**Background**

We build arm joints for a large robot manufacturer, which reviews our contract every year against rival suppliers. One joint needs a new reduction gear between its servo motor and the driven link. The arm and link castings are already in production, so the gear must fit them unchanged. The joint has no other bearing: the gear must also carry the link.

**Goals**

- Ratio 81:1, with input and output on one axis.
- 784 N m at 15 rpm output; 1,960 N m when accelerating.
- Thrust of 7,840 N and a tilting moment of 1,735 N m from the link.
- Backlash at the output of 1.5 arcminutes at most.
- Grease-filled, tight in any attitude.
- Mass of 15 kg at most, including the part on the motor shaft.
- 10,000 units a year.

**Constraints**

Angles run anticlockwise, seen from the motor.

- Size: diameter 250 mm and length 85 mm at most, without the part on the motor shaft.
- Arm, on the motor side: a 190 mm H7 bore and eight equally spaced M8 class 12.9 screws on a 206 mm circle. On the same circle, counted from a screw, the gear needs eight M8 threads from 11.25°, two opposed 6 mm pin holes at 22.5° and two opposed 8 mm pin holes at 67.5°.
- Link: a 160 mm H7 bore, 4 mm deep, its seating face 53 mm from the arm's. Three M12 class 12.9 bolts on a 104 mm circle are put in from the motor side and pass through the gear. Three 10 mm dowels sit on that circle, 20° clockwise of the bolts. Twelve M8 screws sit on a 140 mm circle in three groups at 15° spacing, each group centred 10° clockwise of a bolt.
- Motor: a 22 mm shaft, 23 mm long, with a 6 mm key and an M8 thread in its end. Its shoulder sits 47.5 mm from the arm's seating face. The part that fits it is supplied loose.
- The arm casting closes the motor side. The gear must seal the link side.
- The robot's cables run outside the joint.

# The design

**What the joint asks of the gear**

At 15 rpm the motor turns at 15 × 81 = 1,215 rpm and gives 784 / 81 = 9.7 N m before losses. Peak torque is 2.5 times rated. The hard pair of demands is 1,960 N m with 1.5 arcminutes of backlash, in a gear whose motor end must enter a 190 mm bore.

**Getting 81:1 without play at the output**

1. *A spur stage of 2:1 drives a cycloid stage.* The pinion has 16 teeth and each of three gears has 32. The gears turn three cranks, which make two lobed discs orbit inside 40 fixed pins. The discs take the carrier with them, so the ratio is 1 + 40 × 32/16 = 81.
   - A planetary last stage loses on play. My spur pair has 0.08 mm between its teeth. The same play in both meshes of planets at 42 mm radius gives 0.08/42 rad, or 6.5 arcminutes. Here the play of the spur stage is divided by 40.
   - A single cycloid stage loses on room. It needs about 82 pins. On a 170 mm circle, about the largest that can be loaded through a 190 mm motor end, they stand 6.5 mm apart, so 6 mm pins almost touch. Forty pins on a 154 mm circle stand 12.1 mm apart.

2. *Two discs, half a turn of the orbit apart.* At rated torque the pins push each disc sideways with about 392 N m / 0.060 m = 6.5 kN. One disc would put twice that on the main bearings, turning with the crank. Two opposed discs leave a couple of 6.5 kN × 11 mm = 72 N m. The lobes are offset by a quarter pitch, so one disc design, turned over, serves both places.

3. *Pins of 5.996 mm in 6 mm grooves.* The backlash is 2 × 0.004 / 58.5 rad = 0.5 arcminute. The spur teeth and splines add 0.4. Pins come in 0.002 mm steps to suit each gauged pair of discs.

**Cranks that share the load**

4. *Three cranks on a radius of 42 mm.* At peak torque one eccentric carries about 7.5 kN from the torque and 5.4 kN from the pins, 12.9 kN when they line up. The most loaded of 14 rollers takes about 5 × 12.9 / 14 = 4.6 kN over 9.6 mm. Its contact pressure on the 24 mm eccentric is about 2,900 MPa, or 3,200 with a crank 25% over its share, under the usual static limit of 4,000 MPa for hardened roller contacts.

5. *Bores placed tightly.* The rollers have no play, so bore position decides the sharing. The crank seats are held in a position zone of 0.018 mm and the disc bores in 0.012 mm.

6. *Gears that can't be mistimed.* The crank's spline has 16 teeth, half as many as the gear, so every fitted position is in time. The tooth sum of 48 divides by three, so three identical gears mesh with the cranks in phase.

**Carrying the link**

7. *Two angular contact rows, back to back.* With a 40° contact angle their load lines meet the axis 161 mm apart. The tilting moment becomes 1,735 / 0.161 = 10.8 kN radially on each row. A single crossed-roller ring would hold the carrier at one end only, and pins and discs would need retainers of their own. Here lips on the outer rings keep the pins in their grooves, and the inner rings guide the discs with 0.3 mm of float. A spacer ground in 0.01 mm steps sets the preload.

8. *Posts through the discs.* The carrier has three solid posts that reach the end plate. The robot's M12 bolts clamp plate, posts and link together with about 50 kN each; my M6 screws add 14 kN each. Friction at the plate holds 0.15 × 3 × (50 × 0.052 + 14 × 0.0375) = 1.4 kN m, against the plate's half share of 0.98 kN m at peak. Tilt and thrust load this joint too; friction and dowels under all three have yet to be worked out.

9. *Joints to arm and link.* At the flange, each M8 needs 15.9 kN for peak torque and 5.2 kN for tilt and thrust; class 12.9 gives about 28 kN. At the link, the M12 bolts hold 1.17 kN m by friction, so each rim screw must add 6.3 kN, and 4.8 kN for thrust and tilt. Even class 8.8 gives about 16 kN.

**Keeping the grease in**

10. A 160 × 180 × 10 nitrile seal runs on the carrier. An O-ring groove in the output face surrounds all pockets and holes. Another on the front spigot seals against the arm. The central bore takes the pinion. There are no cables or hoses.

**Making**

- *Case and carrier:* ductile iron, sand cast. The volume pays for patterns, and the carrier's posts and gear pockets come with the casting. The case's grooves are broached, so its pin land is the smallest bore and open at both ends.
- *End plate:* forged C45. Its crank seats are bored in line with the carrier's, and the two stay a numbered pair.
- *Discs:* forged 100Cr6, milled, hardened through, then ground on lobes and crank bores in one holding. A groove in each root lets the wheel run out.
- *Cranks, gears and pinion:* 16MnCr5, carburised. Cranks are forged; gears and pinion are turned and hobbed.
- *Small pieces:* pins cropped from wire, washers stamped, spacers turned from tube; all are ground.
- *Bought:* main bearings with pin lips, 30202 tapered bearings, roller sets, circlips, seal, pull dowels and screws.

**Assembly and service**

1. Press the rear main bearing and the seal into the case.
2. Fit circlips and tapered bearings to the carrier, and press it through the greased seal.
3. Add rear washers, rear disc and its rollers, then the three cranks in phase.
4. Add the front rollers, front disc, pins, front washers and front main bearing.
5. Fit the end plate with its chosen spacer, then dowels and screws.
6. Fit the front tapered bearings and their graded circlips.
7. From the rear, fit the gears between their circlips. Pack the pinion loose.

With the link off, the gears come out from the rear. The dowels have M8 puller threads. One M6 screw stands 2.5° out of pattern, so plate and carrier go together one way only.

**Check against the brief**

- Ratio 81, coaxial: met.
- 784 N m at 15 rpm, 1,960 N m peak: to be tested. Lobe flanks bear an estimated 1,420 MPa at rated torque, the worst pin up to 2,000 MPa. The worst crank may take 25% over its share in one unit of twenty. Endurance is open: the buyer must name the hours, and the crank bearings' life be worked out.
- Thrust and tilt: to be tested, once the end plate's joint is worked out (point 8). The end plate's rim root bears an estimated 245 MPa, once a turn.
- Backlash: to be tested. Nominal is 0.9 arcminute, but grooves 0.005 mm out on opposing flanks add 0.01/58.5 rad, or 0.6. The grooves are broached, not ground, and this is the main risk. The two add up to the whole 1.5, so the grooves need a tolerance closer than 0.005 mm, or grinding, before release.
- Grease and tightness: to be tested. The link's M8 screws stand inside its O-ring, so their heads need sealant. Grease and O-rings go in at mounting and aren't supplied. The brief asks for a grease-filled gear, so this stays open until the buyer agrees.
- Mass: met by estimate, 13.1 kg of 15 with the pinion.
- Size: met, 222 mm diameter of 250 and 74 mm long of 85.
- Arm, link and motor interfaces: met, with 190 and 160 mm h7 spigots, seating faces 53 mm apart, holes as listed and a 22 mm H7 pinion bore. The M8 bolt that draws the pinion onto the motor shaft isn't supplied.
- 10,000 a year: not costed. Grinding lobes with a flat wheel takes an estimated 110 minutes a disc, or 37,000 machine hours a year. A form wheel is the first improvement to make.

Two trade-offs remain. The ratings can hold only with the robot's M12 bolts and M8 rim screws fitted, and a worn carrier or end plate must be replaced with its partner.

design.py (build123d, millimetres) builds the pieces and their assembly, and ends with product, the parts list, where each made piece names the folder of its shop programs. Its other words: bodies: what moves as one, the first standing still; joins: how the copies of a body hold; joints: a tree, each at 0 in the pose drawn; flexible: thin and springy; loops: pins that close a linkage; couples: gears, screws, belts and cables; order: each copy with the way it comes from, and how far; show: about six seconds of the product at work; stands: false if it is held, hung or bolted down; mounted: what a wall, door or bench holds; beside: lies by the product; planet: wheels on a carrier; part_of: the larger machine; carries: the load of its use; yearly: how many are made in a year; spec: the ratings, loads, sizes and flows of such a product; tolerances: datums, sizes and fits that matter, by piece.

FILE: design.py
"""Two-stage cycloidal reducer for a robot joint: size 80, ratio 81, 784 N m at 15 rpm.

Every piece has its axis along z. Levels count from the plane between the two discs,
positive toward the end plate (the front) and negative toward the output face (the rear).
"""

from math import acos, cos, degrees, hypot, pi, radians, sin, tan

from build123d import *


EDGE = 0.3
O_RING_EDGE = 0.2  # of the O-ring grooves, to ISO 3601-2
LEAD_IN = 0.5
BORE_LEAD_IN = 0.6
SEAT_PRESS = 0.02
RELIEF_W, RELIEF_DEPTH = 1.5, 0.25  # run-out of the grinding wheel at a shoulder
DRILL_POINT = 140

# Ratings
RATED_NM, PEAK_NM, THRUST_N = 784, 1960, 7840
TILT_NM, TILT_ARM = 1735, 500  # moment on the main bearings, as a weight on the link so far from their middle

# Case
FLANGE_D, FLANGE_FRONT, FLANGE_REAR = 222, 11, -4
SPIGOT_D, CASE_FRONT = 190, 22  # h7
CASE_REAR = -37
O_GROOVE_D, O_GROOVE_W, O_GROOVE_Z = 187, 2.7, 16  # for the arm's O-ring of 2 mm cord
BOLT_CIRCLE_R = 103
BOLT_COUNT, BOLT_HOLE_D = 8, 9  # ISO 273 medium for M8
FLANGE_THREAD_D, FLANGE_THREAD_ANGLE = 8, 11.25
FLANGE_PIN_HOLES = ((6, 22.5), (8, 67.5))  # H7 diameter and angle of each opposed pair

# Cycloid stage
PIN_COUNT, PIN_CIRCLE_R, PIN_D = 40, 77, 6
PIN_ZONE = 12.5  # half the width of the grooved land
LAND_R = PIN_CIRCLE_R + 0.4  # clears the lobe tips, which reach the pin circle
GROOVE_EDGE_R = 0.2
PIN_PLAY, PIN_END_PLAY = 0.004, 0.1  # about 0.5 arcminute of backlash; spur teeth and splines add 0.4
PIN_GRADES = [PIN_D - 0.002 * k for k in range(1, 6)]
LOBES = PIN_COUNT - 1
LOBE_PHASE = 360 / LOBES / 4  # a quarter pitch, so that the same disc turned over is half a pitch on
LOBE_RELIEF = 0.01  # at the tips, for run-out and grease; it fades to nothing on the driving flanks
ROOT_R, ROOT_DEPTH = 2.5, 0.6  # a groove in each root, where the grinding wheel runs out
THROW = 1.5
DISC_W, DISC_GAP, DISC_HOLE_D = 11, 0.04, 40
DISC_FLOAT = 0.3  # of both discs together; ground shoulders, the bearings' stand-out and their preload take 0.11 at most
WINDOW_GAP = THROW + 0.5
GREASE_HOLE_D, GREASE_HOLE_R, GREASE_HOLE_ANGLE = 6, 61, 25  # they also clamp the disc on the mill

# Carrier and end plate, bored and ground as a pair
CRANK_COUNT, CRANK_R = 3, 42
CUP_SEAT_ZONE, DISC_BORE_ZONE = 0.018, 0.012  # tolerances of position, so that the three cranks share the load
POST_ANGLE = 180 / CRANK_COUNT
BORE_D = 40
PLATE_D, PLATE_FRONT = 140, 32
RIM_ROOT_R = 1  # under the plate's rim, which holds the front main bearing against the tilting moment
OUTPUT_D, OUTPUT_FACE = 160, -42  # h7, also the seal's land
SPIGOT_LEAD_L, SPIGOT_LEAD_R = 2, 0.8  # into the link's bore
LAND_ENTRY_R = 2  # the land enters the seal from its back, for which DIN 3760 asks R1
FACE_GROOVE_R, FACE_GROOVE_W, FACE_GROOVE_DEPTH = 76.5, 2, 1.1  # for the link's O-ring 150 x 1.5, round all holes and pockets
POST_OUTER_R, POST_APEX_R, POST_FLANK_ANGLE, POST_NOSE_R, POST_CORNER_R = 63, 16, 35, 17, 9
POST_ROOT_R = 1
GEAR_POCKET_D, CENTRE_POCKET_D, POCKET_FLOOR = 62, 60, -29.8
POST_HOLE_R, POST_HOLE_ANGLE = 52, 10  # through hole ahead of the post's middle, dowel behind it
DOWEL_D, DOWEL_L = 14, 40
DOWEL_SINK, DOWEL_PRESS = 1.5, 0.02
DOWEL_CORE_D, DOWEL_MOUTH_D, DOWEL_CORE_DEPTH = 6.8, 9, 18  # the M8 puller thread, drawn at its core
DOWEL_DRILL_D, DOWEL_REAM_DEPTH, DOWEL_HOLE_DEPTH = 13, 23, 25  # in the post
SCREW_D, SCREW_L, SCREW_HEAD_D, SCREW_KEY = 6, 25, 10, 5  # ISO 4762 M6
SOCKET_MOUTH_D, SOCKET_DEPTH = 6, 3.3
SCREW_R = 37.5
SCREW_OFFSETS = (-5, -7.5, -5)  # one out of step: the matched plate and carrier fit one way only
SCREW_HOLE_D, SCREW_CBORE_D, SCREW_CBORE_DEPTH = 6.6, 11, 9
SCREW_THREAD_DEPTH, SCREW_DRILL_DEPTH = 17, 20
PITCH = {6: 1, 8: 1.25}
TAP_DRILL = {6: 5, 8: 6.8}

THROUGH_D, THROUGH_CBORE_D, THROUGH_CBORE_DEPTH = 13, 19, 14  # for ISO 4762 M12
THROUGH_EDGE = 0.4  # clears the fillet under the bolt's head
LINK_THREAD_D, LINK_THREAD_R, LINK_THREAD_OFFSETS = 8, 70, (-22.5, -7.5, 7.5, 22.5)
LINK_THREAD_DEPTH, LINK_DRILL_DEPTH = 11, 13.2
LINK_DOWEL_D, LINK_DOWEL_DEPTH = 10, 12  # H7

# Main bearings, angular contact at 40 degrees, back to back
MAIN_BORE, MAIN_OD, MAIN_MOUTH_D = 130, 165, 156
BALL_COUNT, BALL_D, BALL_CIRCLE_R, BALL_Z = 34, 10, 73.5, 19
RACE_R = BALL_D / 2 + 0.02
INNER_SHOULDER_D, INNER_NOSE, INNER_BACK = 142, DISC_W + DISC_FLOAT / 2, 26  # the nose guides the disc
LIP_BORE, LIP_D, LIP_Z = 145, 147.9, 11.3  # keeps the pins in their grooves
CAGE_SECTION = ((69, 13), (71.5, 13), (72, 15), (77.5, 19.5), (77.5, 21.5), (72, 21.5), (69, 17))
CAGE_SADDLE_R, CAGE_SADDLE_Z = 1.5, 21.8  # between the pockets
SPACER_D, SPACER_T, SPACER_PLAY = 139, 1.5, 0.2
SPACER_CHAMFER = 1.2  # clears the root of the plate's rim in every grade
SPACER_GRADES = [SPACER_T + 0.01 * k for k in range(-15, 16)]
SEAL_OD, SEAL_W, SEAL_SEAT = 180, 10, -26.5
SEAL_LEAD_L, SEAL_LEAD_R = 2, 0.8  # of the case's bore
SEAL_LIP_PRESS, SEAL_RIM_PRESS = 0.3, 0.1  # a side

# Crankshafts
JOURNAL_D, JOURNAL_PRESS, CRANK_FRONT = 15, 0.01, 25
CENTRE_HOLE_D, CENTRE_PILOT_D, CENTRE_PILOT_DEPTH = 3.4, 1.6, 3.4  # DIN 332 A
END_RECESS_D, END_RECESS_DEPTH = 8.5, 0.2  # guards the front centre hole
ECCENTRIC_D, ECCENTRIC_FROM, ECCENTRIC_TO, WAIST_D = 24, 0.75, 12, 20
NECK_D, NECK_TO, CRANK_REAR = 11.1, -28, -41  # the spline's cutter runs out in the neck
SPLINE = dict(module=0.8, teeth=16, shift=0.25)  # two gear teeth to each tooth, so a gear is in time however it goes on
SPLINE_D, SPLINE_BORE_D, SPLINE_ROOT_D, SPLINE_PLAY = 14.8, 12.4, 15.1, 0.01
MARK_D, MARK_DEPTH, MARK_R = 1.5, 1, 3.8  # dot at the spline tooth from which the eccentrics are timed
WASHER_D, WASHER_BORE, WASHER_T = 30, 15.2, 1.5
ROLLER_COUNT, ROLLER_D, ROLLER_L = 14, 5, 9.6  # on the eccentrics
ROLLER_CAGE_W, ROLLER_CAGE_T = 11.8, 1.6
DISC_BORE_D = ECCENTRIC_D + 2 * ROLLER_D

# Crank bearings, ISO 355 30202
CUP_D, CUP_W, CUP_MOUTH_D, CONE_W, TAPER_W = 35, 10, 28, 11, 11.75
CUP_ANGLE, CONE_ANGLE, TAPER_ROLLERS = 13, 9, 14
CONE_FRONT_D, CONE_RIB_D, CONE_RIB_W, TAPER_ROLLER_L = 20, 25, 2, 7
TAPER_CAGE_SECTION = ((14.3, 1.6), (15, 1.6), (13.3, 10.8), (11.8, 10.8), (11.8, 10.1), (12.7, 10.1))
CUP_SEAT_D = CUP_D - 0.03  # P7, since part of the load goes round the cup with the eccentrics
CONE_BACK = ECCENTRIC_TO + WASHER_T
CUP_BACK = CONE_BACK + TAPER_W

# Circlips
CLIP_PLAY = 0.1
BORE_CLIP_T, BORE_CLIP_GROOVE_D = 1.5, 37  # groove diameter to DIN 472 for 35
BORE_CLIP_GROOVE_W = 1.8  # takes the grades from 1.25 to 1.75 that set the crank preload
SHAFT_CLIP_T, SHAFT_CLIP_GROOVE_D = 1, 14.3  # DIN 471 15

# Spur stage
PRESSURE_ANGLE = 20
GEAR = dict(module=1.75, teeth=32, shift=-0.5, backlash=0.04)
PINION = dict(GEAR, teeth=16, shift=0.5)  # the tooth sum divides by three, so the gears are timed alike
GEAR_D, PINION_D = 57.7, 33.2
GEAR_W, GEAR_HUB_W, GEAR_RECESS_D, GEAR_FRONT = 10, 8, 28, -30.5
SHAFT_GROOVES = (GEAR_FRONT, GEAR_FRONT - GEAR_HUB_W - SHAFT_CLIP_T - CLIP_PLAY)  # rear walls
RATIO = 1 + PIN_COUNT * GEAR["teeth"] / PINION["teeth"]

# Input pinion, supplied loose: it goes onto the motor's shaft
PINION_L, PINION_W, PINION_STEM_D = 100, 12, 24
HUB_D, HUB_L, HUB_CONE_L = 42, 24, 12
MOTOR_SHAFT_D, MOTOR_BORE_DEPTH = 22, 24  # H7
KEY_W, KEYWAY_R = 6, 13.8  # DIN 6885 for a shaft of 22
CHIP_ROOM_D, CHIP_ROOM_W = 28.4, 3
DRAW_BOLT_HOLE_D, DRAW_BOLT_CBORE_D, DRAW_BOLT_CBORE_DEPTH = 9, 14, 9  # keeps an M8 head inside the output face

CASE_TURN, CARRIER_TURN, CRANK_TURN, BALL_TURN, CLIP_TURN = 26.4, 43.5, 29, 2.4, 249
GROOVE_PHASE = ((LOBES * (CARRIER_TURN + LOBE_PHASE) + CRANK_TURN) / PIN_COUNT - CASE_TURN) % (360 / PIN_COUNT)
AXIS_HEIGHT = FLANGE_D / 2
PINION_PLACE = (40, 130, 0)

CRANK_ANGLES = [k * 360 / CRANK_COUNT for k in range(CRANK_COUNT)]
POST_ANGLES = [a + POST_ANGLE for a in CRANK_ANGLES]


def polar(radius, angle):
    return radius * cos(radians(angle)), radius * sin(radians(angle))


def circle_of(radius, count, start=0):
    return [polar(radius, start + k * 360 / count) for k in range(count)]


CRANK_SPOTS = circle_of(CRANK_R, CRANK_COUNT)
THROUGH_SPOTS = circle_of(POST_HOLE_R, CRANK_COUNT, POST_ANGLE + POST_HOLE_ANGLE)
DOWEL_SPOTS = circle_of(POST_HOLE_R, CRANK_COUNT, POST_ANGLE - POST_HOLE_ANGLE)
SCREW_SPOTS = [polar(SCREW_R, a + offset) for a, offset in zip(POST_ANGLES, SCREW_OFFSETS)]
LINK_THREAD_SPOTS = [polar(LINK_THREAD_R, a + offset) for a in POST_ANGLES for offset in LINK_THREAD_OFFSETS]
GREASE_SPOTS = [polar(GREASE_HOLE_R, a + side * GREASE_HOLE_ANGLE) for a in CRANK_ANGLES for side in (-1, 1)]
BOLT_SPOTS = circle_of(BOLT_CIRCLE_R, BOLT_COUNT)
FLANGE_THREAD_SPOTS = circle_of(BOLT_CIRCLE_R, BOLT_COUNT, FLANGE_THREAD_ANGLE)
PIN_SPOTS = circle_of(PIN_CIRCLE_R, PIN_COUNT, GROOVE_PHASE)
ROOT_SPOTS = circle_of(PIN_CIRCLE_R - THROW - PIN_D / 2 - ROOT_DEPTH + ROOT_R, LOBES, LOBE_PHASE)


# ---------------------------------------------------------------- sketches and tools


def chamfered(corners):
    """The points of a closed outline; a corner with a third number is broken by that much."""
    points = []
    for before, corner, after in zip([corners[-1], *corners], corners, [*corners[1:], corners[0]]):
        if len(corner) == 2:
            points.append(corner)
            continue
        r, z, size = corner
        for other in (before, after):
            share = size / hypot(other[0] - r, other[1] - z)
            points.append((r + (other[0] - r) * share, z + (other[1] - z) * share))
    return points


def section(*corners):
    """Half section (radius, level) of a round piece."""
    with BuildSketch(Plane.XZ) as sketch:
        with BuildLine():
            Polyline(chamfered(corners), close=True)
        make_face()
    return sketch.sketch


def hole_tool(*steps, mouth, far_mouth=0, pointed=False):
    """The room of a hole down from z = 0: steps of (diameter, depth), chamfered mouths, a drill's point."""
    corners, top = [(0, 0), (steps[0][0] / 2 + mouth, 0)], mouth
    for diameter, depth in steps:
        corners += [(diameter / 2, -top), (diameter / 2, -depth)]
        top = depth
    radius = steps[-1][0] / 2
    if far_mouth:
        corners[-1:] = [(radius, far_mouth - top), (radius + far_mouth, -top)]
    with BuildPart(mode=Mode.PRIVATE) as tool:
        revolve(section(*corners, (0, -top - pointed * radius / tan(radians(DRILL_POINT / 2)))), Axis.Z)
    return tool.part


def on_face(spots, level, rear=False):
    return [Location((x, y, level), (180 * rear, 0, 0)) for x, y in spots]


def at_level(edges, level):
    return edges.filter_by(lambda edge: abs(edge.center().Z - level) < 1e-6)


def toothed(tip_d, module, teeth, shift, backlash=0, root_d=None):
    """Outline of involute teeth, one of them on +x."""
    alpha = radians(PRESSURE_ANGLE)
    pitch_r, tip_r = module * teeth / 2, tip_d / 2
    base_r = pitch_r * cos(alpha)
    root_r = root_d / 2 if root_d else pitch_r - module * (1.25 - shift)
    thickness = module * (pi / 2 + 2 * shift * tan(alpha)) - backlash

    def half_angle(r):
        roll = acos(min(base_r / r, 1))
        return degrees(thickness / 2 / pitch_r + tan(alpha) - alpha - tan(roll) + roll)

    foot_r = max(base_r, root_r)
    radii = [foot_r + (tip_r - foot_r) * (k / 4) ** 1.5 for k in range(5)]
    with BuildSketch() as sketch:
        with BuildLine(mode=Mode.PRIVATE) as tooth:
            for side in (-1, 1):
                Spline([polar(r, side * half_angle(r)) for r in radii])
                if root_r < base_r:
                    Line([polar(r, side * half_angle(r)) for r in (root_r, base_r)])
            CenterArc((0, 0), tip_r, -half_angle(tip_r), 2 * half_angle(tip_r))
            CenterArc((0, 0), root_r, half_angle(root_r), 360 / teeth - 2 * half_angle(root_r))
        make_face([edge.rotate(Axis.Z, k * 360 / teeth) for k in range(teeth) for edge in tooth.edges()])
    return sketch.sketch


def lobe_point(lobe, outside=0):
    """A point of the disc's rim, so many lobes on from a root on +x: the pins' path less their radius and the relief."""
    t = 2 * pi * lobe / LOBES
    path = Vector(PIN_CIRCLE_R * cos(t) - THROW * cos(PIN_COUNT * t), PIN_CIRCLE_R * sin(t) - THROW * sin(PIN_COUNT * t))
    swing = THROW * PIN_COUNT
    normal = Vector(PIN_CIRCLE_R * cos(t) - swing * cos(PIN_COUNT * t), PIN_CIRCLE_R * sin(t) - swing * sin(PIN_COUNT * t))
    relief = LOBE_RELIEF * normal.normalized().dot(Vector(cos(PIN_COUNT * t), sin(PIN_COUNT * t))) ** 4
    return path - normal.normalized() * (PIN_D / 2 + relief - outside)


def grooved_bore():
    """Outline of the case's land with the half-round grooves of the ring pins."""
    with BuildSketch(mode=Mode.PRIVATE) as sketch:
        with Locations(Rot(Z=GROOVE_PHASE)):
            Circle(LAND_R)
        with Locations(PIN_SPOTS):
            Circle(PIN_D / 2)
        fillet([v for v in sketch.vertices() if abs(hypot(v.X, v.Y) - LAND_R) < 1e-6], GROOVE_EDGE_R)
    return sketch.sketch


def post_outline(grown=0):
    """Rounded triangle of a carrier post on +x, grown all round."""
    apex = POST_APEX_R - grown / sin(radians(POST_FLANK_ANGLE))
    x, y = polar(2 * POST_OUTER_R, POST_FLANK_ANGLE)
    with BuildSketch(mode=Mode.PRIVATE) as sketch:
        Polygon((apex, 0), (apex + x, -y), (apex + x, y), align=None)
        with Locations(Rot(Z=180)):
            Circle(POST_OUTER_R + grown, mode=Mode.INTERSECT)
        fillet(sketch.vertices().group_by(Axis.X)[-1], POST_CORNER_R + grown)
        fillet(sketch.vertices().sort_by(Axis.X)[0], POST_NOSE_R + grown)
    return sketch.sketch


def cup_seat(outer_face):
    """The room of a crank bearing and its circlip, which bears on the groove's outer wall."""
    wall = outer_face - CUP_BACK - BORE_CLIP_T
    return hole_tool((CUP_SEAT_D, wall), (BORE_CLIP_GROOVE_D, wall + BORE_CLIP_GROOVE_W), (CUP_SEAT_D, outer_face - PIN_ZONE),
                     mouth=LEAD_IN, far_mouth=LEAD_IN)


# ---------------------------------------------------------------- made pieces


def make_case():
    seat_r, spigot_r, flange_r = (MAIN_OD - SEAT_PRESS) / 2, SPIGOT_D / 2, FLANGE_D / 2
    flange_t = FLANGE_FRONT - FLANGE_REAR
    with BuildPart() as case:
        revolve(section(
            (LAND_R, PIN_ZONE, EDGE), (seat_r, PIN_ZONE), (seat_r, CASE_FRONT, BORE_LEAD_IN), (spigot_r, CASE_FRONT, LEAD_IN),
            (spigot_r, FLANGE_FRONT), (flange_r, FLANGE_FRONT, LEAD_IN), (flange_r, FLANGE_REAR, LEAD_IN), (spigot_r, FLANGE_REAR),
            (spigot_r, CASE_REAR, LEAD_IN), (SEAL_OD / 2 + SEAL_LEAD_R, CASE_REAR), (SEAL_OD / 2, CASE_REAR + SEAL_LEAD_L),
            (SEAL_OD / 2, SEAL_SEAT), (seat_r, SEAL_SEAT, BORE_LEAD_IN), (seat_r, -PIN_ZONE), (LAND_R, -PIN_ZONE)), Axis.Z)
        # Reliefs of the bearing seats
        with Locations([(0, 0, side * (PIN_ZONE + RELIEF_W / 2)) for side in (-1, 1)]):
            Cylinder(MAIN_OD / 2 + RELIEF_DEPTH, RELIEF_W, mode=Mode.SUBTRACT)
        # O-ring groove
        with BuildSketch(Plane.XY.offset(O_GROOVE_Z)):
            Circle(flange_r)
            Circle(O_GROOVE_D / 2, mode=Mode.SUBTRACT)
        extrude(amount=O_GROOVE_W, mode=Mode.SUBTRACT)
        chamfer([at_level(case.edges(), z).sort_by(SortBy.LENGTH)[-1] for z in (O_GROOVE_Z, O_GROOVE_Z + O_GROOVE_W)], O_RING_EDGE)
        # Half-round grooves of the ring pins
        extrude(grooved_bore(), amount=PIN_ZONE, both=True, mode=Mode.SUBTRACT)
        # Flange holes
        with Locations(on_face(BOLT_SPOTS, FLANGE_FRONT)):
            add(hole_tool((BOLT_HOLE_D, flange_t), mouth=EDGE, far_mouth=EDGE), mode=Mode.SUBTRACT)
        with Locations(on_face(FLANGE_THREAD_SPOTS, FLANGE_FRONT)):
            add(hole_tool((FLANGE_THREAD_D, flange_t), mouth=EDGE, far_mouth=EDGE), mode=Mode.SUBTRACT)
        for diameter, angle in FLANGE_PIN_HOLES:
            with Locations(on_face(circle_of(BOLT_CIRCLE_R, 2, angle), FLANGE_FRONT)):
                add(hole_tool((diameter, flange_t), mouth=EDGE, far_mouth=EDGE), mode=Mode.SUBTRACT)
    return case.part


def make_carrier():
    seat_r, output_r = (MAIN_BORE + SEAT_PRESS) / 2, OUTPUT_D / 2
    with BuildPart() as carrier:
        revolve(section(
            (BORE_D / 2, -PIN_ZONE), (seat_r, -PIN_ZONE, LEAD_IN), (seat_r, -INNER_BACK), (output_r, -INNER_BACK),
            (output_r, OUTPUT_FACE + SPIGOT_LEAD_L), (output_r - SPIGOT_LEAD_R, OUTPUT_FACE), (CENTRE_POCKET_D / 2, OUTPUT_FACE, LEAD_IN),
            (CENTRE_POCKET_D / 2, POCKET_FLOOR), (BORE_D / 2, POCKET_FLOOR, LEAD_IN)), Axis.Z)
        fillet(at_level(carrier.edges(), -INNER_BACK).sort_by(SortBy.LENGTH)[-1], LAND_ENTRY_R)
        # Relief of the bearing seat
        with BuildSketch(Plane.XY.offset(-INNER_BACK)):
            Circle(output_r)
            Circle(MAIN_BORE / 2 - RELIEF_DEPTH, mode=Mode.SUBTRACT)
        extrude(amount=RELIEF_W, mode=Mode.SUBTRACT)
        # Three posts reach through the discs to the end plate
        with BuildSketch(Plane.XY.offset(-PIN_ZONE)):
            with PolarLocations(0, CRANK_COUNT, POST_ANGLE):
                add(post_outline())
        extrude(amount=2 * PIN_ZONE)
        fillet([e for e in at_level(carrier.edges(), -PIN_ZONE) if not e.is_closed], POST_ROOT_R)
        chamfer(carrier.edges().group_by(Axis.Z)[-1], LEAD_IN)
        # Pockets of the spur gears, and the crank bearing seats under them
        with Locations(on_face(CRANK_SPOTS, OUTPUT_FACE, rear=True)):
            add(hole_tool((GEAR_POCKET_D, POCKET_FLOOR - OUTPUT_FACE), mouth=LEAD_IN), mode=Mode.SUBTRACT)
        with Locations(on_face(CRANK_SPOTS, POCKET_FLOOR, rear=True)):
            add(cup_seat(-POCKET_FLOOR), mode=Mode.SUBTRACT)
        # Holes in the posts
        with Locations(on_face(THROUGH_SPOTS, PIN_ZONE)):
            add(hole_tool((THROUGH_D, PIN_ZONE - OUTPUT_FACE), mouth=EDGE, far_mouth=EDGE), mode=Mode.SUBTRACT)
        with Locations(on_face(DOWEL_SPOTS, PIN_ZONE)):
            add(hole_tool((DOWEL_D - DOWEL_PRESS, DOWEL_REAM_DEPTH), (DOWEL_DRILL_D, DOWEL_HOLE_DEPTH), mouth=LEAD_IN, pointed=True), mode=Mode.SUBTRACT)
        with Locations(on_face(SCREW_SPOTS, PIN_ZONE)):
            add(hole_tool((SCREW_D, SCREW_THREAD_DEPTH), (TAP_DRILL[SCREW_D], SCREW_DRILL_DEPTH), mouth=EDGE, pointed=True), mode=Mode.SUBTRACT)
        # O-ring groove of the output face
        with BuildSketch(Plane.XY.offset(OUTPUT_FACE)):
            Circle(FACE_GROOVE_R + FACE_GROOVE_W / 2)
            Circle(FACE_GROOVE_R - FACE_GROOVE_W / 2, mode=Mode.SUBTRACT)
        extrude(amount=FACE_GROOVE_DEPTH, mode=Mode.SUBTRACT)
        chamfer(at_level(carrier.edges(Select.LAST), OUTPUT_FACE), O_RING_EDGE)
        # Threads and dowel holes for the driven link
        with Locations(on_face(LINK_THREAD_SPOTS, OUTPUT_FACE, rear=True)):
            add(hole_tool((LINK_THREAD_D, LINK_THREAD_DEPTH), (TAP_DRILL[LINK_THREAD_D], LINK_DRILL_DEPTH), mouth=EDGE, pointed=True), mode=Mode.SUBTRACT)
        with Locations(on_face(DOWEL_SPOTS, OUTPUT_FACE, rear=True)):
            add(hole_tool((LINK_DOWEL_D, LINK_DOWEL_DEPTH), mouth=LEAD_IN, pointed=True), mode=Mode.SUBTRACT)
    return carrier.part


def make_end_plate():
    seat_r, rim, thickness = (MAIN_BORE + SEAT_PRESS) / 2, INNER_BACK + SPACER_T, PLATE_FRONT - PIN_ZONE
    with BuildPart() as plate:
        revolve(section(
            (BORE_D / 2, PLATE_FRONT, BORE_LEAD_IN), (PLATE_D / 2, PLATE_FRONT, BORE_LEAD_IN), (PLATE_D / 2, rim, EDGE),
            (seat_r, rim), (seat_r, PIN_ZONE, LEAD_IN), (BORE_D / 2, PIN_ZONE, LEAD_IN)), Axis.Z)
        fillet(at_level(plate.edges(), rim).sort_by(SortBy.LENGTH)[0], RIM_ROOT_R)
        # Crank bearing seats, and three holes over each post
        with Locations(on_face(CRANK_SPOTS, PLATE_FRONT)):
            add(cup_seat(PLATE_FRONT), mode=Mode.SUBTRACT)
        with Locations(on_face(THROUGH_SPOTS, PLATE_FRONT)):
            add(hole_tool((THROUGH_CBORE_D, THROUGH_CBORE_DEPTH), (THROUGH_D, thickness), mouth=EDGE), mode=Mode.SUBTRACT)
        chamfer(at_level(plate.edges(), PLATE_FRONT - THROUGH_CBORE_DEPTH).group_by(SortBy.LENGTH)[0], THROUGH_EDGE)
        with Locations(on_face(DOWEL_SPOTS, PLATE_FRONT)):
            add(hole_tool((DOWEL_D - DOWEL_PRESS, thickness), mouth=LEAD_IN), mode=Mode.SUBTRACT)
        with Locations(on_face(SCREW_SPOTS, PLATE_FRONT)):
            add(hole_tool((SCREW_CBORE_D, SCREW_CBORE_DEPTH), (SCREW_HOLE_D, thickness), mouth=EDGE), mode=Mode.SUBTRACT)
    return plate.part


def make_cycloid_disc():
    # Hardened through to 60 HRC, then ground: both faces, and in one holding the crank bores and the lobes, whose form holds +-0.003
    with BuildPart() as disc:
        with BuildSketch():
            with BuildLine():
                for lobe in range(LOBES):
                    Spline([lobe_point(lobe + (1 - cos(pi * k / 20)) / 2).rotate(Axis.Z, LOBE_PHASE) for k in range(21)])
            make_face()
            with PolarLocations(0, CRANK_COUNT, POST_ANGLE):
                add(post_outline(WINDOW_GAP), mode=Mode.SUBTRACT)
            with Locations(ROOT_SPOTS):
                Circle(ROOT_R, mode=Mode.SUBTRACT)
        extrude(amount=DISC_W)
        with Locations(on_face(GREASE_SPOTS, DISC_W)):
            Hole(GREASE_HOLE_D / 2)
        with Locations((0, 0, DISC_W)):
            add(hole_tool((DISC_HOLE_D, DISC_W), mouth=EDGE, far_mouth=EDGE), mode=Mode.SUBTRACT)
        with Locations(on_face(CRANK_SPOTS, DISC_W)):
            add(hole_tool((DISC_BORE_D, DISC_W), mouth=EDGE, far_mouth=EDGE), mode=Mode.SUBTRACT)
    return disc.part


def make_crankshaft():
    journal_r, centre_depth = (JOURNAL_D + JOURNAL_PRESS) / 2, CENTRE_HOLE_D / 2 / tan(radians(30))
    with BuildPart() as crank:
        # Splined end with its two circlip grooves
        with BuildSketch(Plane.XY.offset(CRANK_REAR)):
            add(toothed(SPLINE_ROOT_D, **SPLINE, backlash=SPLINE_PLAY))
        extrude(amount=NECK_TO - CRANK_REAR)
        revolve(section((0, CRANK_REAR), (SPLINE_D / 2, CRANK_REAR, LEAD_IN), (SPLINE_D / 2, NECK_TO), (0, NECK_TO)), Axis.Z, mode=Mode.INTERSECT)
        with BuildSketch(*[Plane.XY.offset(z) for z in SHAFT_GROOVES]):
            Circle(SPLINE_D)
            Circle(SHAFT_CLIP_GROOVE_D / 2, mode=Mode.SUBTRACT)
        extrude(amount=SHAFT_CLIP_T + CLIP_PLAY, mode=Mode.SUBTRACT)
        # Neck, journals and waist
        revolve(section(
            (0, NECK_TO), (NECK_D / 2, NECK_TO), (NECK_D / 2, -CRANK_FRONT), (journal_r, -CRANK_FRONT, EDGE),
            (journal_r, CRANK_FRONT, EDGE), (0, CRANK_FRONT)), Axis.Z)
        fillet(at_level(crank.edges(), -CRANK_FRONT).sort_by(SortBy.LENGTH)[0], RELIEF_W / 2)
        Cylinder(WAIST_D / 2, 2 * ECCENTRIC_FROM)
        # Opposed eccentrics, the rear one toward +x
        for side in (-1, 1):
            with BuildSketch(Plane.XY.offset(side * ECCENTRIC_FROM)):
                with Locations((-side * THROW, 0)):
                    Circle(ECCENTRIC_D / 2)
            extrude(amount=side * (ECCENTRIC_TO - ECCENTRIC_FROM))
            chamfer(at_level(crank.edges(), side * ECCENTRIC_TO).sort_by(SortBy.LENGTH)[-1], LEAD_IN)
        # Rounded reliefs of the journals
        with BuildSketch(Plane.XZ):
            with Locations([(JOURNAL_D / 2 - RELIEF_DEPTH + RELIEF_W, side * (ECCENTRIC_TO + RELIEF_W / 2)) for side in (-1, 1)]):
                SlotOverall(2 * RELIEF_W, RELIEF_W)
        revolve(axis=Axis.Z, mode=Mode.SUBTRACT)
        # Centre holes of 60 degrees, the front one in a shallow recess
        with Locations((0, 0, CRANK_FRONT)):
            Hole(END_RECESS_D / 2, END_RECESS_DEPTH)
        for end, inward in ((CRANK_FRONT - END_RECESS_DEPTH, -1), (CRANK_REAR, 1)):
            revolve(section((0, end), (CENTRE_HOLE_D / 2, end), (0, end + inward * centre_depth)), Axis.Z, mode=Mode.SUBTRACT)
            with Locations((0, 0, end)):
                Cylinder(CENTRE_PILOT_D / 2, 2 * CENTRE_PILOT_DEPTH, mode=Mode.SUBTRACT)
        # Timing dot
        with Locations(on_face([(MARK_R, 0)], CRANK_REAR, rear=True)):
            Hole(MARK_D / 2, MARK_DEPTH)
    return crank.part


def make_spur_gear():
    with BuildPart() as gear:
        revolve(section(
            (SPLINE_BORE_D / 2, 0, EDGE), (GEAR_D / 2, 0, EDGE), (GEAR_D / 2, -GEAR_W, EDGE), (GEAR_RECESS_D / 2, -GEAR_W, EDGE),
            (GEAR_RECESS_D / 2, -GEAR_HUB_W), (SPLINE_BORE_D / 2, -GEAR_HUB_W, EDGE)), Axis.Z)
        fillet(at_level(gear.edges(), -GEAR_HUB_W).sort_by(SortBy.LENGTH)[-1], LEAD_IN)
        extrude(toothed(GEAR_D + 2 * EDGE, **GEAR), amount=GEAR_W, both=True, mode=Mode.INTERSECT)
        # Each gap of the spline lies under a tooth
        extrude(toothed(SPLINE_ROOT_D, **SPLINE), amount=GEAR_W, both=True, mode=Mode.SUBTRACT)
    return gear.part


def make_input_pinion():
    teeth_from, chip_room, bolt_seat = PINION_L - PINION_W, MOTOR_BORE_DEPTH - CHIP_ROOM_W, PINION_L - DRAW_BOLT_CBORE_DEPTH
    with BuildPart() as pinion:
        revolve(section(
            (MOTOR_SHAFT_D / 2, 0, LEAD_IN), (HUB_D / 2, 0, LEAD_IN), (HUB_D / 2, HUB_L), (PINION_STEM_D / 2, HUB_L + HUB_CONE_L),
            (PINION_STEM_D / 2, teeth_from), (PINION_D / 2, teeth_from), (PINION_D / 2, PINION_L, 2 * LEAD_IN),
            (DRAW_BOLT_CBORE_D / 2, PINION_L), (DRAW_BOLT_CBORE_D / 2, bolt_seat), (DRAW_BOLT_HOLE_D / 2, bolt_seat),
            (DRAW_BOLT_HOLE_D / 2, MOTOR_BORE_DEPTH), (CHIP_ROOM_D / 2, MOTOR_BORE_DEPTH),
            (CHIP_ROOM_D / 2, chip_room), (MOTOR_SHAFT_D / 2, chip_room)), Axis.Z)
        # Tooth gaps
        with BuildSketch(Plane.XY.offset(teeth_from)):
            Circle(HUB_D / 2)
            add(toothed(PINION_D + 2 * EDGE, **PINION), mode=Mode.SUBTRACT)
        extrude(amount=PINION_W, mode=Mode.SUBTRACT)
        # Keyway
        Box(KEYWAY_R, KEY_W, chip_room, align=(Align.MIN, Align.CENTER, Align.MIN), mode=Mode.SUBTRACT)
    return pinion.part


def make_ring_pin():
    with BuildPart() as pin:
        Cylinder((PIN_D - PIN_PLAY) / 2, 2 * (PIN_ZONE - PIN_END_PLAY))
        chamfer(pin.edges().filter_by(GeomType.CIRCLE), EDGE)
    return pin.part


def make_thrust_washer():
    with BuildPart() as washer:
        with BuildSketch():
            Circle(WASHER_D / 2)
            Circle(WASHER_BORE / 2, mode=Mode.SUBTRACT)
        extrude(amount=WASHER_T)
    return washer.part


def make_preload_spacer():
    with BuildPart() as spacer:
        with BuildSketch():
            Circle(SPACER_D / 2)
            Circle((MAIN_BORE + SPACER_PLAY) / 2, mode=Mode.SUBTRACT)
        extrude(amount=SPACER_T)
        chamfer(at_level(spacer.edges(), SPACER_T).sort_by(SortBy.LENGTH)[0], SPACER_CHAMFER)
    return spacer.part


# ---------------------------------------------------------------- bought pieces


def make_main_outer_ring():
    with BuildPart() as ring:
        revolve(section(
            (LIP_BORE / 2, LIP_Z), (LIP_D / 2, LIP_Z), (LIP_D / 2, PIN_ZONE), (MAIN_OD / 2, PIN_ZONE, BORE_LEAD_IN),
            (MAIN_OD / 2, CASE_FRONT, BORE_LEAD_IN), (MAIN_MOUTH_D / 2, CASE_FRONT, BORE_LEAD_IN), (MAIN_MOUTH_D / 2, BALL_Z),
            (LIP_BORE / 2, BALL_Z)), Axis.Z)
        with Locations((0, 0, BALL_Z)):
            Torus(BALL_CIRCLE_R, RACE_R, mode=Mode.SUBTRACT)
    return ring.part


def make_main_inner_ring():
    low_shoulder = BALL_CIRCLE_R - BALL_D / 2
    with BuildPart() as ring:
        revolve(section(
            (MAIN_BORE / 2, INNER_NOSE, EDGE), (low_shoulder, INNER_NOSE, EDGE), (low_shoulder, BALL_Z), (INNER_SHOULDER_D / 2, BALL_Z),
            (INNER_SHOULDER_D / 2, INNER_BACK, EDGE), (MAIN_BORE / 2, INNER_BACK, BORE_LEAD_IN)), Axis.Z)
        with Locations((0, 0, BALL_Z)):
            Torus(BALL_CIRCLE_R, RACE_R, mode=Mode.SUBTRACT)
    return ring.part


def make_main_ball():
    with BuildPart() as ball:
        Sphere(BALL_D / 2)
    return ball.part


def make_main_cage():
    with BuildPart() as cage:
        revolve(section(*CAGE_SECTION), Axis.Z)
        with Locations(on_face(circle_of(BALL_CIRCLE_R, BALL_COUNT), BALL_Z)):
            Sphere(RACE_R, mode=Mode.SUBTRACT)
        with Locations((0, 0, CAGE_SADDLE_Z)), PolarLocations(BALL_CIRCLE_R, BALL_COUNT, 180 / BALL_COUNT):
            Cylinder(CAGE_SADDLE_R, BALL_D, rotation=(0, 90, 0), mode=Mode.SUBTRACT)
    return cage.part


def taper_apex():
    """Level at which both raceways and all rollers of a crank bearing meet."""
    return TAPER_W + CUP_MOUTH_D / 2 / tan(radians(CUP_ANGLE))


def make_crank_cup():
    thin_end = TAPER_W - CUP_W
    with BuildPart() as cup:
        revolve(section(
            ((taper_apex() - thin_end) * tan(radians(CUP_ANGLE)), thin_end), (CUP_D / 2, thin_end, EDGE),
            (CUP_D / 2, TAPER_W, EDGE), (CUP_MOUTH_D / 2, TAPER_W)), Axis.Z)
    return cup.part


def make_crank_cone():
    slope = tan(radians(CONE_ANGLE))
    with BuildPart() as cone:
        revolve(section(
            (JOURNAL_D / 2, 0, LEAD_IN), (CONE_RIB_D / 2, 0, EDGE), (CONE_RIB_D / 2, CONE_RIB_W),
            ((taper_apex() - CONE_RIB_W) * slope, CONE_RIB_W), (CONE_FRONT_D / 2, taper_apex() - CONE_FRONT_D / 2 / slope),
            (CONE_FRONT_D / 2, CONE_W), (JOURNAL_D / 2, CONE_W, EDGE)), Axis.Z)
    return cone.part


def make_taper_roller_set():
    lean, slope = (CUP_ANGLE + CONE_ANGLE) / 2, tan(radians(CUP_ANGLE - CONE_ANGLE) / 2)
    reach = (taper_apex() - CONE_RIB_W) / cos(radians(CONE_ANGLE)) - 0.1
    with BuildPart() as rollers:
        revolve(section(*TAPER_CAGE_SECTION), Axis.Z)
        with PolarLocations(reach * sin(radians(lean)), TAPER_ROLLERS, 180 / TAPER_ROLLERS):
            with Locations(Location((0, 0, taper_apex() - reach * cos(radians(lean))), (0, -lean, 0))):
                Cone(reach * slope, (reach - TAPER_ROLLER_L) * slope, TAPER_ROLLER_L, align=(Align.CENTER, Align.CENTER, Align.MIN))
    return rollers.part


def make_eccentric_roller_set():
    pitch_r = (ECCENTRIC_D + ROLLER_D) / 2
    with BuildPart() as rollers:
        Cylinder(pitch_r + ROLLER_CAGE_T / 2, ROLLER_CAGE_W)
        Hole(pitch_r - ROLLER_CAGE_T / 2)
        with PolarLocations(pitch_r, ROLLER_COUNT, 180 / ROLLER_COUNT):
            Cylinder(ROLLER_D / 2, ROLLER_L)
    return rollers.part


def make_bore_circlip():
    inner_r, inner_shift, lug_r, lug_l, lug_w, eye_d, eye_angle, gap_angle = 16.4, 0.6, 16.5, 6.4, 3.4, 1.6, 27, 17
    with BuildPart() as clip:
        with BuildSketch():
            Circle(BORE_CLIP_GROOVE_D / 2)
            with Locations((inner_shift, 0)):
                Circle(inner_r, mode=Mode.SUBTRACT)
            with PolarLocations(lug_r, 2, -eye_angle, 2 * eye_angle, endpoint=True):
                SlotOverall(lug_l, lug_w, rotation=90)
                Circle(eye_d / 2, mode=Mode.SUBTRACT)
            Polygon((0, 0), polar(CUP_D, -gap_angle), polar(CUP_D, gap_angle), align=None, mode=Mode.SUBTRACT)
        extrude(amount=BORE_CLIP_T)
    return clip.part


def make_shaft_circlip():
    outer_r, outer_shift, lug_r, lug_d, eye_d, eye_angle, gap_angle = 8.8, -0.5, 9, 3.4, 1.7, 18, 6
    with BuildPart() as clip:
        with BuildSketch():
            with Locations((outer_shift, 0)):
                Circle(outer_r)
            with PolarLocations(lug_r, 2, -eye_angle, 2 * eye_angle, endpoint=True):
                Circle(lug_d / 2)
                Circle(eye_d / 2, mode=Mode.SUBTRACT)
            Circle(SHAFT_CLIP_GROOVE_D / 2, mode=Mode.SUBTRACT)
            Polygon((0, 0), polar(SPLINE_D, -gap_angle), polar(SPLINE_D, gap_angle), align=None, mode=Mode.SUBTRACT)
        extrude(amount=SHAFT_CLIP_T)
    return clip.part


def make_oil_seal():
    shaft, rim = OUTPUT_D / 2 - SEAL_LIP_PRESS, SEAL_OD / 2 + SEAL_RIM_PRESS
    with BuildPart() as seal:
        # Open toward the grease, with a dust lip behind the main lip
        revolve(section(
            (rim, 0, LEAD_IN), (rim, -SEAL_W, LEAD_IN), (shaft + 2, -SEAL_W), (shaft, -9.5), (shaft + 1.5, -7.5), (shaft, -3.2), (shaft, -2.8),
            (shaft + 1.5, -1.5), (shaft + 3.5, -1.5), (shaft + 3, -7.5), (rim - 2.5, -7.5), (rim - 2, 0)), Axis.Z)
    return seal.part


def make_pull_dowel():
    with BuildPart() as dowel:
        revolve(section((0, 0), (DOWEL_D / 2, 0, EDGE), (DOWEL_D / 2, -DOWEL_L, LEAD_IN), (0, -DOWEL_L)), Axis.Z)
        add(hole_tool((DOWEL_CORE_D, DOWEL_CORE_DEPTH), mouth=(DOWEL_MOUTH_D - DOWEL_CORE_D) / 2, pointed=True), mode=Mode.SUBTRACT)
    return dowel.part


def make_cap_screw():
    with BuildPart() as screw:
        revolve(section((0, -SCREW_L), (SCREW_D / 2, -SCREW_L, BORE_LEAD_IN), (SCREW_D / 2, 0), (SCREW_HEAD_D / 2, 0),
                        (SCREW_HEAD_D / 2, SCREW_D, LEAD_IN), (0, SCREW_D)), Axis.Z)
        with BuildSketch(Plane.XY.offset(SCREW_D)):
            RegularPolygon(SCREW_KEY / 2, 6, major_radius=False)
        extrude(amount=-SOCKET_DEPTH, mode=Mode.SUBTRACT)
        # Countersunk mouth and dished floor of the socket
        for d, level in ((SOCKET_MOUTH_D, SCREW_D), (SCREW_KEY - EDGE, SCREW_D - SOCKET_DEPTH)):
            revolve(section((0, level), (d / 2, level), (0, level - d / 2 * tan(radians(30)))), Axis.Z, mode=Mode.SUBTRACT)
    return screw.part

# ---------------------------------------------------------------- places

MAIN = Location((0, 0, AXIS_HEIGHT), (90, 0, 0))
SIDES = (Rot(X=180), Location())  # rear, front
ON_CASE = MAIN * Rot(Z=CASE_TURN)
ON_CARRIER = MAIN * Rot(Z=CARRIER_TURN)
ON_BALL_ROWS = [MAIN * Rot(Z=BALL_TURN) * side for side in SIDES]
CRANK_AXES = [MAIN * Pos(*spot) for spot in circle_of(CRANK_R, CRANK_COUNT, CARRIER_TURN)]
ON_CRANKS = [axis * Rot(Z=CRANK_TURN) for axis in CRANK_AXES]
ON_JOURNALS = [crank * side for side in SIDES for crank in ON_CRANKS]
ON_ECCENTRICS = [crank * Pos(-side * THROW, 0, side * ECCENTRIC_TO / 2) for side in (-1, 1) for crank in ON_CRANKS]
DISC_LEVEL = DISC_W + DISC_GAP / 2

if __name__ == "__main__":
    disc, crank, gear, pin, washer = make_cycloid_disc(), make_crankshaft(), make_spur_gear(), make_ring_pin(), make_thrust_washer()
    outer_ring, inner_ring, ball, cage = make_main_outer_ring(), make_main_inner_ring(), make_main_ball(), make_main_cage()
    cup, cone, taper_rollers, rollers = make_crank_cup(), make_crank_cone(), make_taper_roller_set(), make_eccentric_roller_set()
    bore_clip, shaft_clip, dowel, screw = make_bore_circlip(), make_shaft_circlip(), make_pull_dowel(), make_cap_screw()
    assembly = Compound(children=[
        ON_CASE * make_case(),  # Case-1
        ON_CARRIER * make_carrier(),  # Carrier-1
        ON_CARRIER * make_end_plate(),  # End plate-1
        MAIN * Pos(*polar(THROW, CRANK_TURN), -DISC_LEVEL) * Rot(Z=CARRIER_TURN) * disc,  # Cycloid disc-1
        MAIN * Pos(*polar(-THROW, CRANK_TURN), DISC_LEVEL) * Rot(Z=CARRIER_TURN) * Rot(X=180) * disc,  # Cycloid disc-2
        *[place * crank for place in ON_CRANKS],  # Crankshaft
        *[place * Pos(Z=GEAR_FRONT) * gear for place in ON_CRANKS],  # Spur gear
        *[ON_CASE * Pos(*spot) * pin for spot in PIN_SPOTS],  # Ring pin
        *[place * Pos(Z=ECCENTRIC_TO) * washer for place in ON_JOURNALS],  # Thrust washer
        MAIN * Pos(Z=INNER_BACK) * make_preload_spacer(),  # Preload spacer-1
        Pos(*PINION_PLACE) * make_input_pinion(),  # Input pinion-1
        *[place * outer_ring for place in ON_BALL_ROWS],  # Main outer ring
        *[place * inner_ring for place in ON_BALL_ROWS],  # Main inner ring
        *[place * cage for place in ON_BALL_ROWS],  # Main cage
        *[place * Pos(*spot, BALL_Z) * ball for place in ON_BALL_ROWS for spot in circle_of(BALL_CIRCLE_R, BALL_COUNT)],  # Main ball
        *[place * Pos(Z=CONE_BACK) * cup for place in ON_JOURNALS],  # Crank cup
        *[place * Pos(Z=CONE_BACK) * cone for place in ON_JOURNALS],  # Crank cone
        *[place * Pos(Z=CONE_BACK) * taper_rollers for place in ON_JOURNALS],  # Taper roller set
        *[place * rollers for place in ON_ECCENTRICS],  # Eccentric roller set
        *[axis * Rot(Z=CLIP_TURN) * side * Pos(Z=CUP_BACK) * bore_clip for side in SIDES for axis in CRANK_AXES],  # Bore circlip
        *[place * Pos(Z=z) * shaft_clip for z in (GEAR_FRONT, GEAR_FRONT - GEAR_HUB_W - SHAFT_CLIP_T) for place in ON_CRANKS],  # Shaft circlip
        MAIN * Pos(Z=SEAL_SEAT) * make_oil_seal(),  # Oil seal-1
        *[ON_CARRIER * Pos(*spot, PLATE_FRONT - DOWEL_SINK) * dowel for spot in DOWEL_SPOTS],  # Pull dowel
        *[ON_CARRIER * Pos(*spot, PLATE_FRONT - SCREW_CBORE_DEPTH) * screw for spot in SCREW_SPOTS],  # Cap screw
    ])


# ---------------------------------------------------------------- product


def copies(name, first, last):
    return [f"{name}-{k}" for k in range(first, last + 1)]


def ball_row(k):
    return [*copies("Main ball", (k - 1) * BALL_COUNT + 1, k * BALL_COUNT), f"Main cage-{k}"]


def main_bearing(k):
    return [f"Main outer ring-{k}", f"Main inner ring-{k}", *ball_row(k)]


def crank_bearing(k):
    return [f"Crank cup-{k}", f"Crank cone-{k}", f"Taper roller set-{k}"]


def hinge(name, on, moves, place):
    return {"name": name, "type": "hinge", "on": on, "moves": moves, "at": list(place.position), "axis": FRONT}


def put(what, side, travel):
    return {"put": what, "from": side, "travel": travel}


def crank_bores(level, d, zone):
    return {"features": [{"at": [*spot, level], "d": d, "position": zone} for spot in CRANK_SPOTS]}


FRONT, REAR = [0, -1, 0], [0, 1, 0]
OILED = "#b09a7c steel"  # bare, under an amber film of rust-preventive oil
CRANKS = range(1, CRANK_COUNT + 1)
MAIN_BEARING = "angular contact ball bearing 130 x 165, 40 deg, with pin lip, stand-out ground to +-0.02"
CRANK_BEARING = "tapered roller bearing 30202, 15 x 35 x 11.75"
ROWS = ((1, "rear"), (2, "front"))
CAGE_RATIO = (BALL_CIRCLE_R - BALL_D / 2) / (2 * BALL_CIRCLE_R)
BALL_RATIO = -CAGE_RATIO * (2 * BALL_CIRCLE_R + BALL_D) / BALL_D

product = {
    "name": f"Two-stage cycloidal reducer for a robot joint, ratio {RATIO:g}, {RATED_NM} N m",
    "yearly": 10000,
    "pieces": {
        "Case": {"folder": "case", "material": "ductile iron", "finish": OILED},
        "Carrier": {"folder": "carrier", "material": "ductile iron", "finish": OILED},
        "End plate": {"folder": "end_plate", "material": "steel C45", "finish": OILED},
        "Cycloid disc": {"folder": "cycloid_disc", "material": "bearing steel 100Cr6", "finish": OILED},
        "Crankshaft": {"folder": "crankshaft", "material": "case-hardening steel 16MnCr5", "finish": OILED},
        "Spur gear": {"folder": "spur_gear", "material": "case-hardening steel 16MnCr5", "finish": OILED},
        "Input pinion": {"folder": "input_pinion", "material": "case-hardening steel 16MnCr5", "finish": OILED},
        "Ring pin": {"folder": "ring_pin", "material": "bearing steel 100Cr6", "finish": OILED},
        "Thrust washer": {"folder": "thrust_washer", "material": "steel C45", "finish": OILED},
        "Preload spacer": {"folder": "preload_spacer", "material": "steel C45", "finish": OILED},
        "Main outer ring": {"bought": MAIN_BEARING, "material": "bearing steel 100Cr6", "finish": OILED},
        "Main inner ring": {"bought": MAIN_BEARING, "material": "bearing steel 100Cr6", "finish": OILED},
        "Main ball": {"bought": MAIN_BEARING, "material": "bearing steel 100Cr6", "finish": "polished steel"},
        "Main cage": {"bought": MAIN_BEARING, "material": "PA6-GF30", "finish": "black plastic"},
        "Crank cup": {"bought": CRANK_BEARING, "material": "bearing steel 100Cr6", "finish": OILED},
        "Crank cone": {"bought": CRANK_BEARING, "material": "bearing steel 100Cr6", "finish": OILED},
        "Taper roller set": {"bought": CRANK_BEARING, "material": "bearing steel 100Cr6", "finish": "dark grey steel"},
        "Eccentric roller set": {"bought": "roller and cage bearing 24 x 34 x 11.8 for reducer eccentrics, graded rollers", "material": "bearing steel 100Cr6", "finish": OILED},
        "Bore circlip": {"bought": "internal circlip 35 x 1.5, graded", "material": "spring steel", "finish": OILED, "flexible": True},
        "Shaft circlip": {"bought": "external circlip DIN 471 15 x 1", "material": "spring steel", "finish": "blackened steel", "flexible": True},
        "Oil seal": {"bought": "radial shaft seal 160 x 180 x 10 NBR", "material": "rubber NBR", "finish": "black rubber", "grams": 85},
        "Pull dowel": {"bought": "dowel pin DIN 7979 D 14 x 40, hardened and ground, M8 puller thread, vented", "material": "bearing steel 100Cr6", "finish": "blackened steel"},
        "Cap screw": {"bought": "ISO4762 M6x25", "finish": "blackened steel"},
    },
    "bodies": {
        "case": ["Case-1", "Oil seal-1", *copies("Main outer ring", 1, 2), *copies("Ring pin", 1, PIN_COUNT)],
        "carrier": ["Carrier-1", "End plate-1", "Preload spacer-1", *copies("Main inner ring", 1, 2), *copies("Crank cup", 1, 6),
                    *copies("Bore circlip", 1, 6), *copies("Pull dowel", 1, 3), *copies("Cap screw", 1, 3)],
        **{f"crank {k}": [f"Crankshaft-{k}", f"Spur gear-{k}",
                          *[f"{name}-{n}" for name in ("Crank cone", "Taper roller set", "Thrust washer", "Shaft circlip", "Eccentric roller set")
                            for n in (k, k + CRANK_COUNT)]] for k in CRANKS},
        "rear disc": ["Cycloid disc-1"],
        "front disc": ["Cycloid disc-2"],
        **{f"{side} cage": ball_row(k)[1:] for k, side in ROWS},
        **{f"{side} ball": ball_row(k)[:1] for k, side in ROWS},
    },
    "joins": [
        ["Main outer ring-1", "Case-1", "press"], ["Main outer ring-2", "Case-1", "press"], ["Oil seal-1", "Case-1", "press"],
        ["Main inner ring-1", "Carrier-1", "press"], ["Main inner ring-2", "End plate-1", "press"],
        *[[f"Pull dowel-{k}", half, "press"] for k in CRANKS for half in ("Carrier-1", "End plate-1")],
        *[[f"Crank cone-{n}", f"Crankshaft-{k}", "press"] for k in CRANKS for n in (k, k + CRANK_COUNT)],
        *[[f"Shaft circlip-{n}", f"Crankshaft-{k}", "snap"] for k in CRANKS for n in (k, k + CRANK_COUNT)],
        *[[f"{name}-{n}", half, how] for name, how in (("Crank cup", "press"), ("Bore circlip", "snap"))
          for k in CRANKS for n, half in ((k, "Carrier-1"), (k + CRANK_COUNT, "End plate-1"))],
    ],
    "joints": [
        hinge("output", "case", "carrier", MAIN),
        *[hinge(f"crank {k}", "carrier", f"crank {k}", place) for k, place in zip(CRANKS, ON_CRANKS)],
        hinge("rear disc", "crank 1", "rear disc", ON_ECCENTRICS[0]),
        hinge("front disc", "crank 1", "front disc", ON_ECCENTRICS[CRANK_COUNT]),
        *[hinge(f"{side} cage", "case", f"{side} cage", ON_BALL_ROWS[k - 1] * Pos(Z=BALL_Z)) for k, side in ROWS],
        *[hinge(f"{side} ball", f"{side} cage", f"{side} ball", ON_BALL_ROWS[k - 1] * Pos(BALL_CIRCLE_R, 0, BALL_Z)) for k, side in ROWS],
    ],
    "loops": [{"between": [body, f"crank {k}"], "at": list(ON_ECCENTRICS[first + k - 1].position), "axis": FRONT}
              for body, first in (("rear disc", 0), ("front disc", CRANK_COUNT)) for k in CRANKS[1:]],
    "couples": [
        # One turn of the cranks walks the discs, and the carrier with them, back by one pin.
        {"follows": "output", "drive": "crank 1", "ratio": -1 / PIN_COUNT, "between": ["Cycloid disc-1", "Ring pin-1"]},
        *[{"follows": f"{side} {part}", "drive": "output", "ratio": ratio, "between": [ball_row(k)[0], f"{ring}-{k}"], "friction": True, "planet": True}
          for k, side in ROWS for part, ratio, ring in (("cage", CAGE_RATIO, "Main outer ring"), ("ball", BALL_RATIO, "Main inner ring"))],
    ],
    "order": [
        {"put": ["Case-1"]},
        put(main_bearing(1), REAR, 45),
        put(["Oil seal-1"], REAR, 55),
        {"group": "carrier", "steps": [{"put": ["Carrier-1"]}, put(copies("Bore circlip", 1, 3), REAR, 20),
                                       *[put(crank_bearing(k), FRONT, 45) for k in CRANKS]]},
        put(["@carrier"], REAR, 130),  # through the greased seal, the way its lip points; a tube backs the inner ring
        put(copies("Thrust washer", 1, 3), FRONT, 130),
        put(["Cycloid disc-1"], FRONT, 165),
        put(copies("Eccentric roller set", 1, 3), FRONT, 185),
        put(copies("Crankshaft", 1, 3), FRONT, 230),
        put(copies("Eccentric roller set", 4, 6), FRONT, 260),
        put(["Cycloid disc-2"], FRONT, 285),
        put(copies("Ring pin", 1, PIN_COUNT), FRONT, 120),  # the grade that is noted for this pair of discs
        put(copies("Thrust washer", 4, 6), FRONT, 300),
        put(main_bearing(2), FRONT, 320),
        {"group": "plate", "steps": [{"put": ["End plate-1"]}, put(["Preload spacer-1"], REAR, 20)]},  # the grade 0.04 over the gauged gap, chamfer first
        put(["@plate"], FRONT, 360),
        put(copies("Pull dowel", 1, 3), FRONT, 410),
        put(copies("Cap screw", 1, 3), FRONT, 410),  # class 12.9, 16 N m, with threadlocker
        *[put(crank_bearing(k + CRANK_COUNT), FRONT, 395) for k in CRANKS],
        put(copies("Bore circlip", 4, 6), FRONT, 410),
        put(copies("Shaft circlip", 1, 3), REAR, 165),
        put(copies("Spur gear", 1, 3), REAR, 180),
        put(copies("Shaft circlip", 4, 6), REAR, 195),
        put(["Input pinion-1"], [0, 0, 1], 20),
    ],
    "show": [{"move": {"crank 1": -720}, "seconds": 2, "steady": True}, {"move": {"crank 1": -4800}, "seconds": 4, "steady": True}],
    # Dowel holes are reamed, and crank bearing seats bored, through the screwed pair
    "tolerances": {
        "together": [["Carrier", "End plate"]],
        "Carrier": crank_bores(CUP_W / 2 - CUP_BACK, CUP_SEAT_D, CUP_SEAT_ZONE),
        "End plate": crank_bores(CUP_BACK - CUP_W / 2, CUP_SEAT_D, CUP_SEAT_ZONE),
        "Cycloid disc": crank_bores(DISC_W / 2, DISC_BORE_D, DISC_BORE_ZONE),
    },
    "stands": False,
    "mounted": ["Case-1"],
    "beside": ["Input pinion-1"],  # packed loose with the reducer
    "part_of": "industrial robot arm",
    "carries": [{"on": ["Carrier-1"], "newtons": THRUST_N, "way": FRONT}],
    "spec": {
        "grams": 13100,
        "loads": [{"joint": "output", "newton_metres": PEAK_NM},
                  {"on": "Carrier-1", "newtons": THRUST_N, "way": REAR},
                  {"on": "Carrier-1", "newtons": 1000 * TILT_NM / TILT_ARM, "way": [0, 0, -1], "at": [0, TILT_ARM, AXIS_HEIGHT]}],
        # The link takes both of the carrier's circles: the through bolts, then the screws of its rim
        "mates": [["Case-1", f"PCD {2 * BOLT_CIRCLE_R}"], ["End plate-1", f"PCD {2 * POST_HOLE_R}"],
                  ["Carrier-1", f"PCD {2 * POST_HOLE_R}"], ["Carrier-1", f"PCD {2 * LINK_THREAD_R}"]],
    },
}
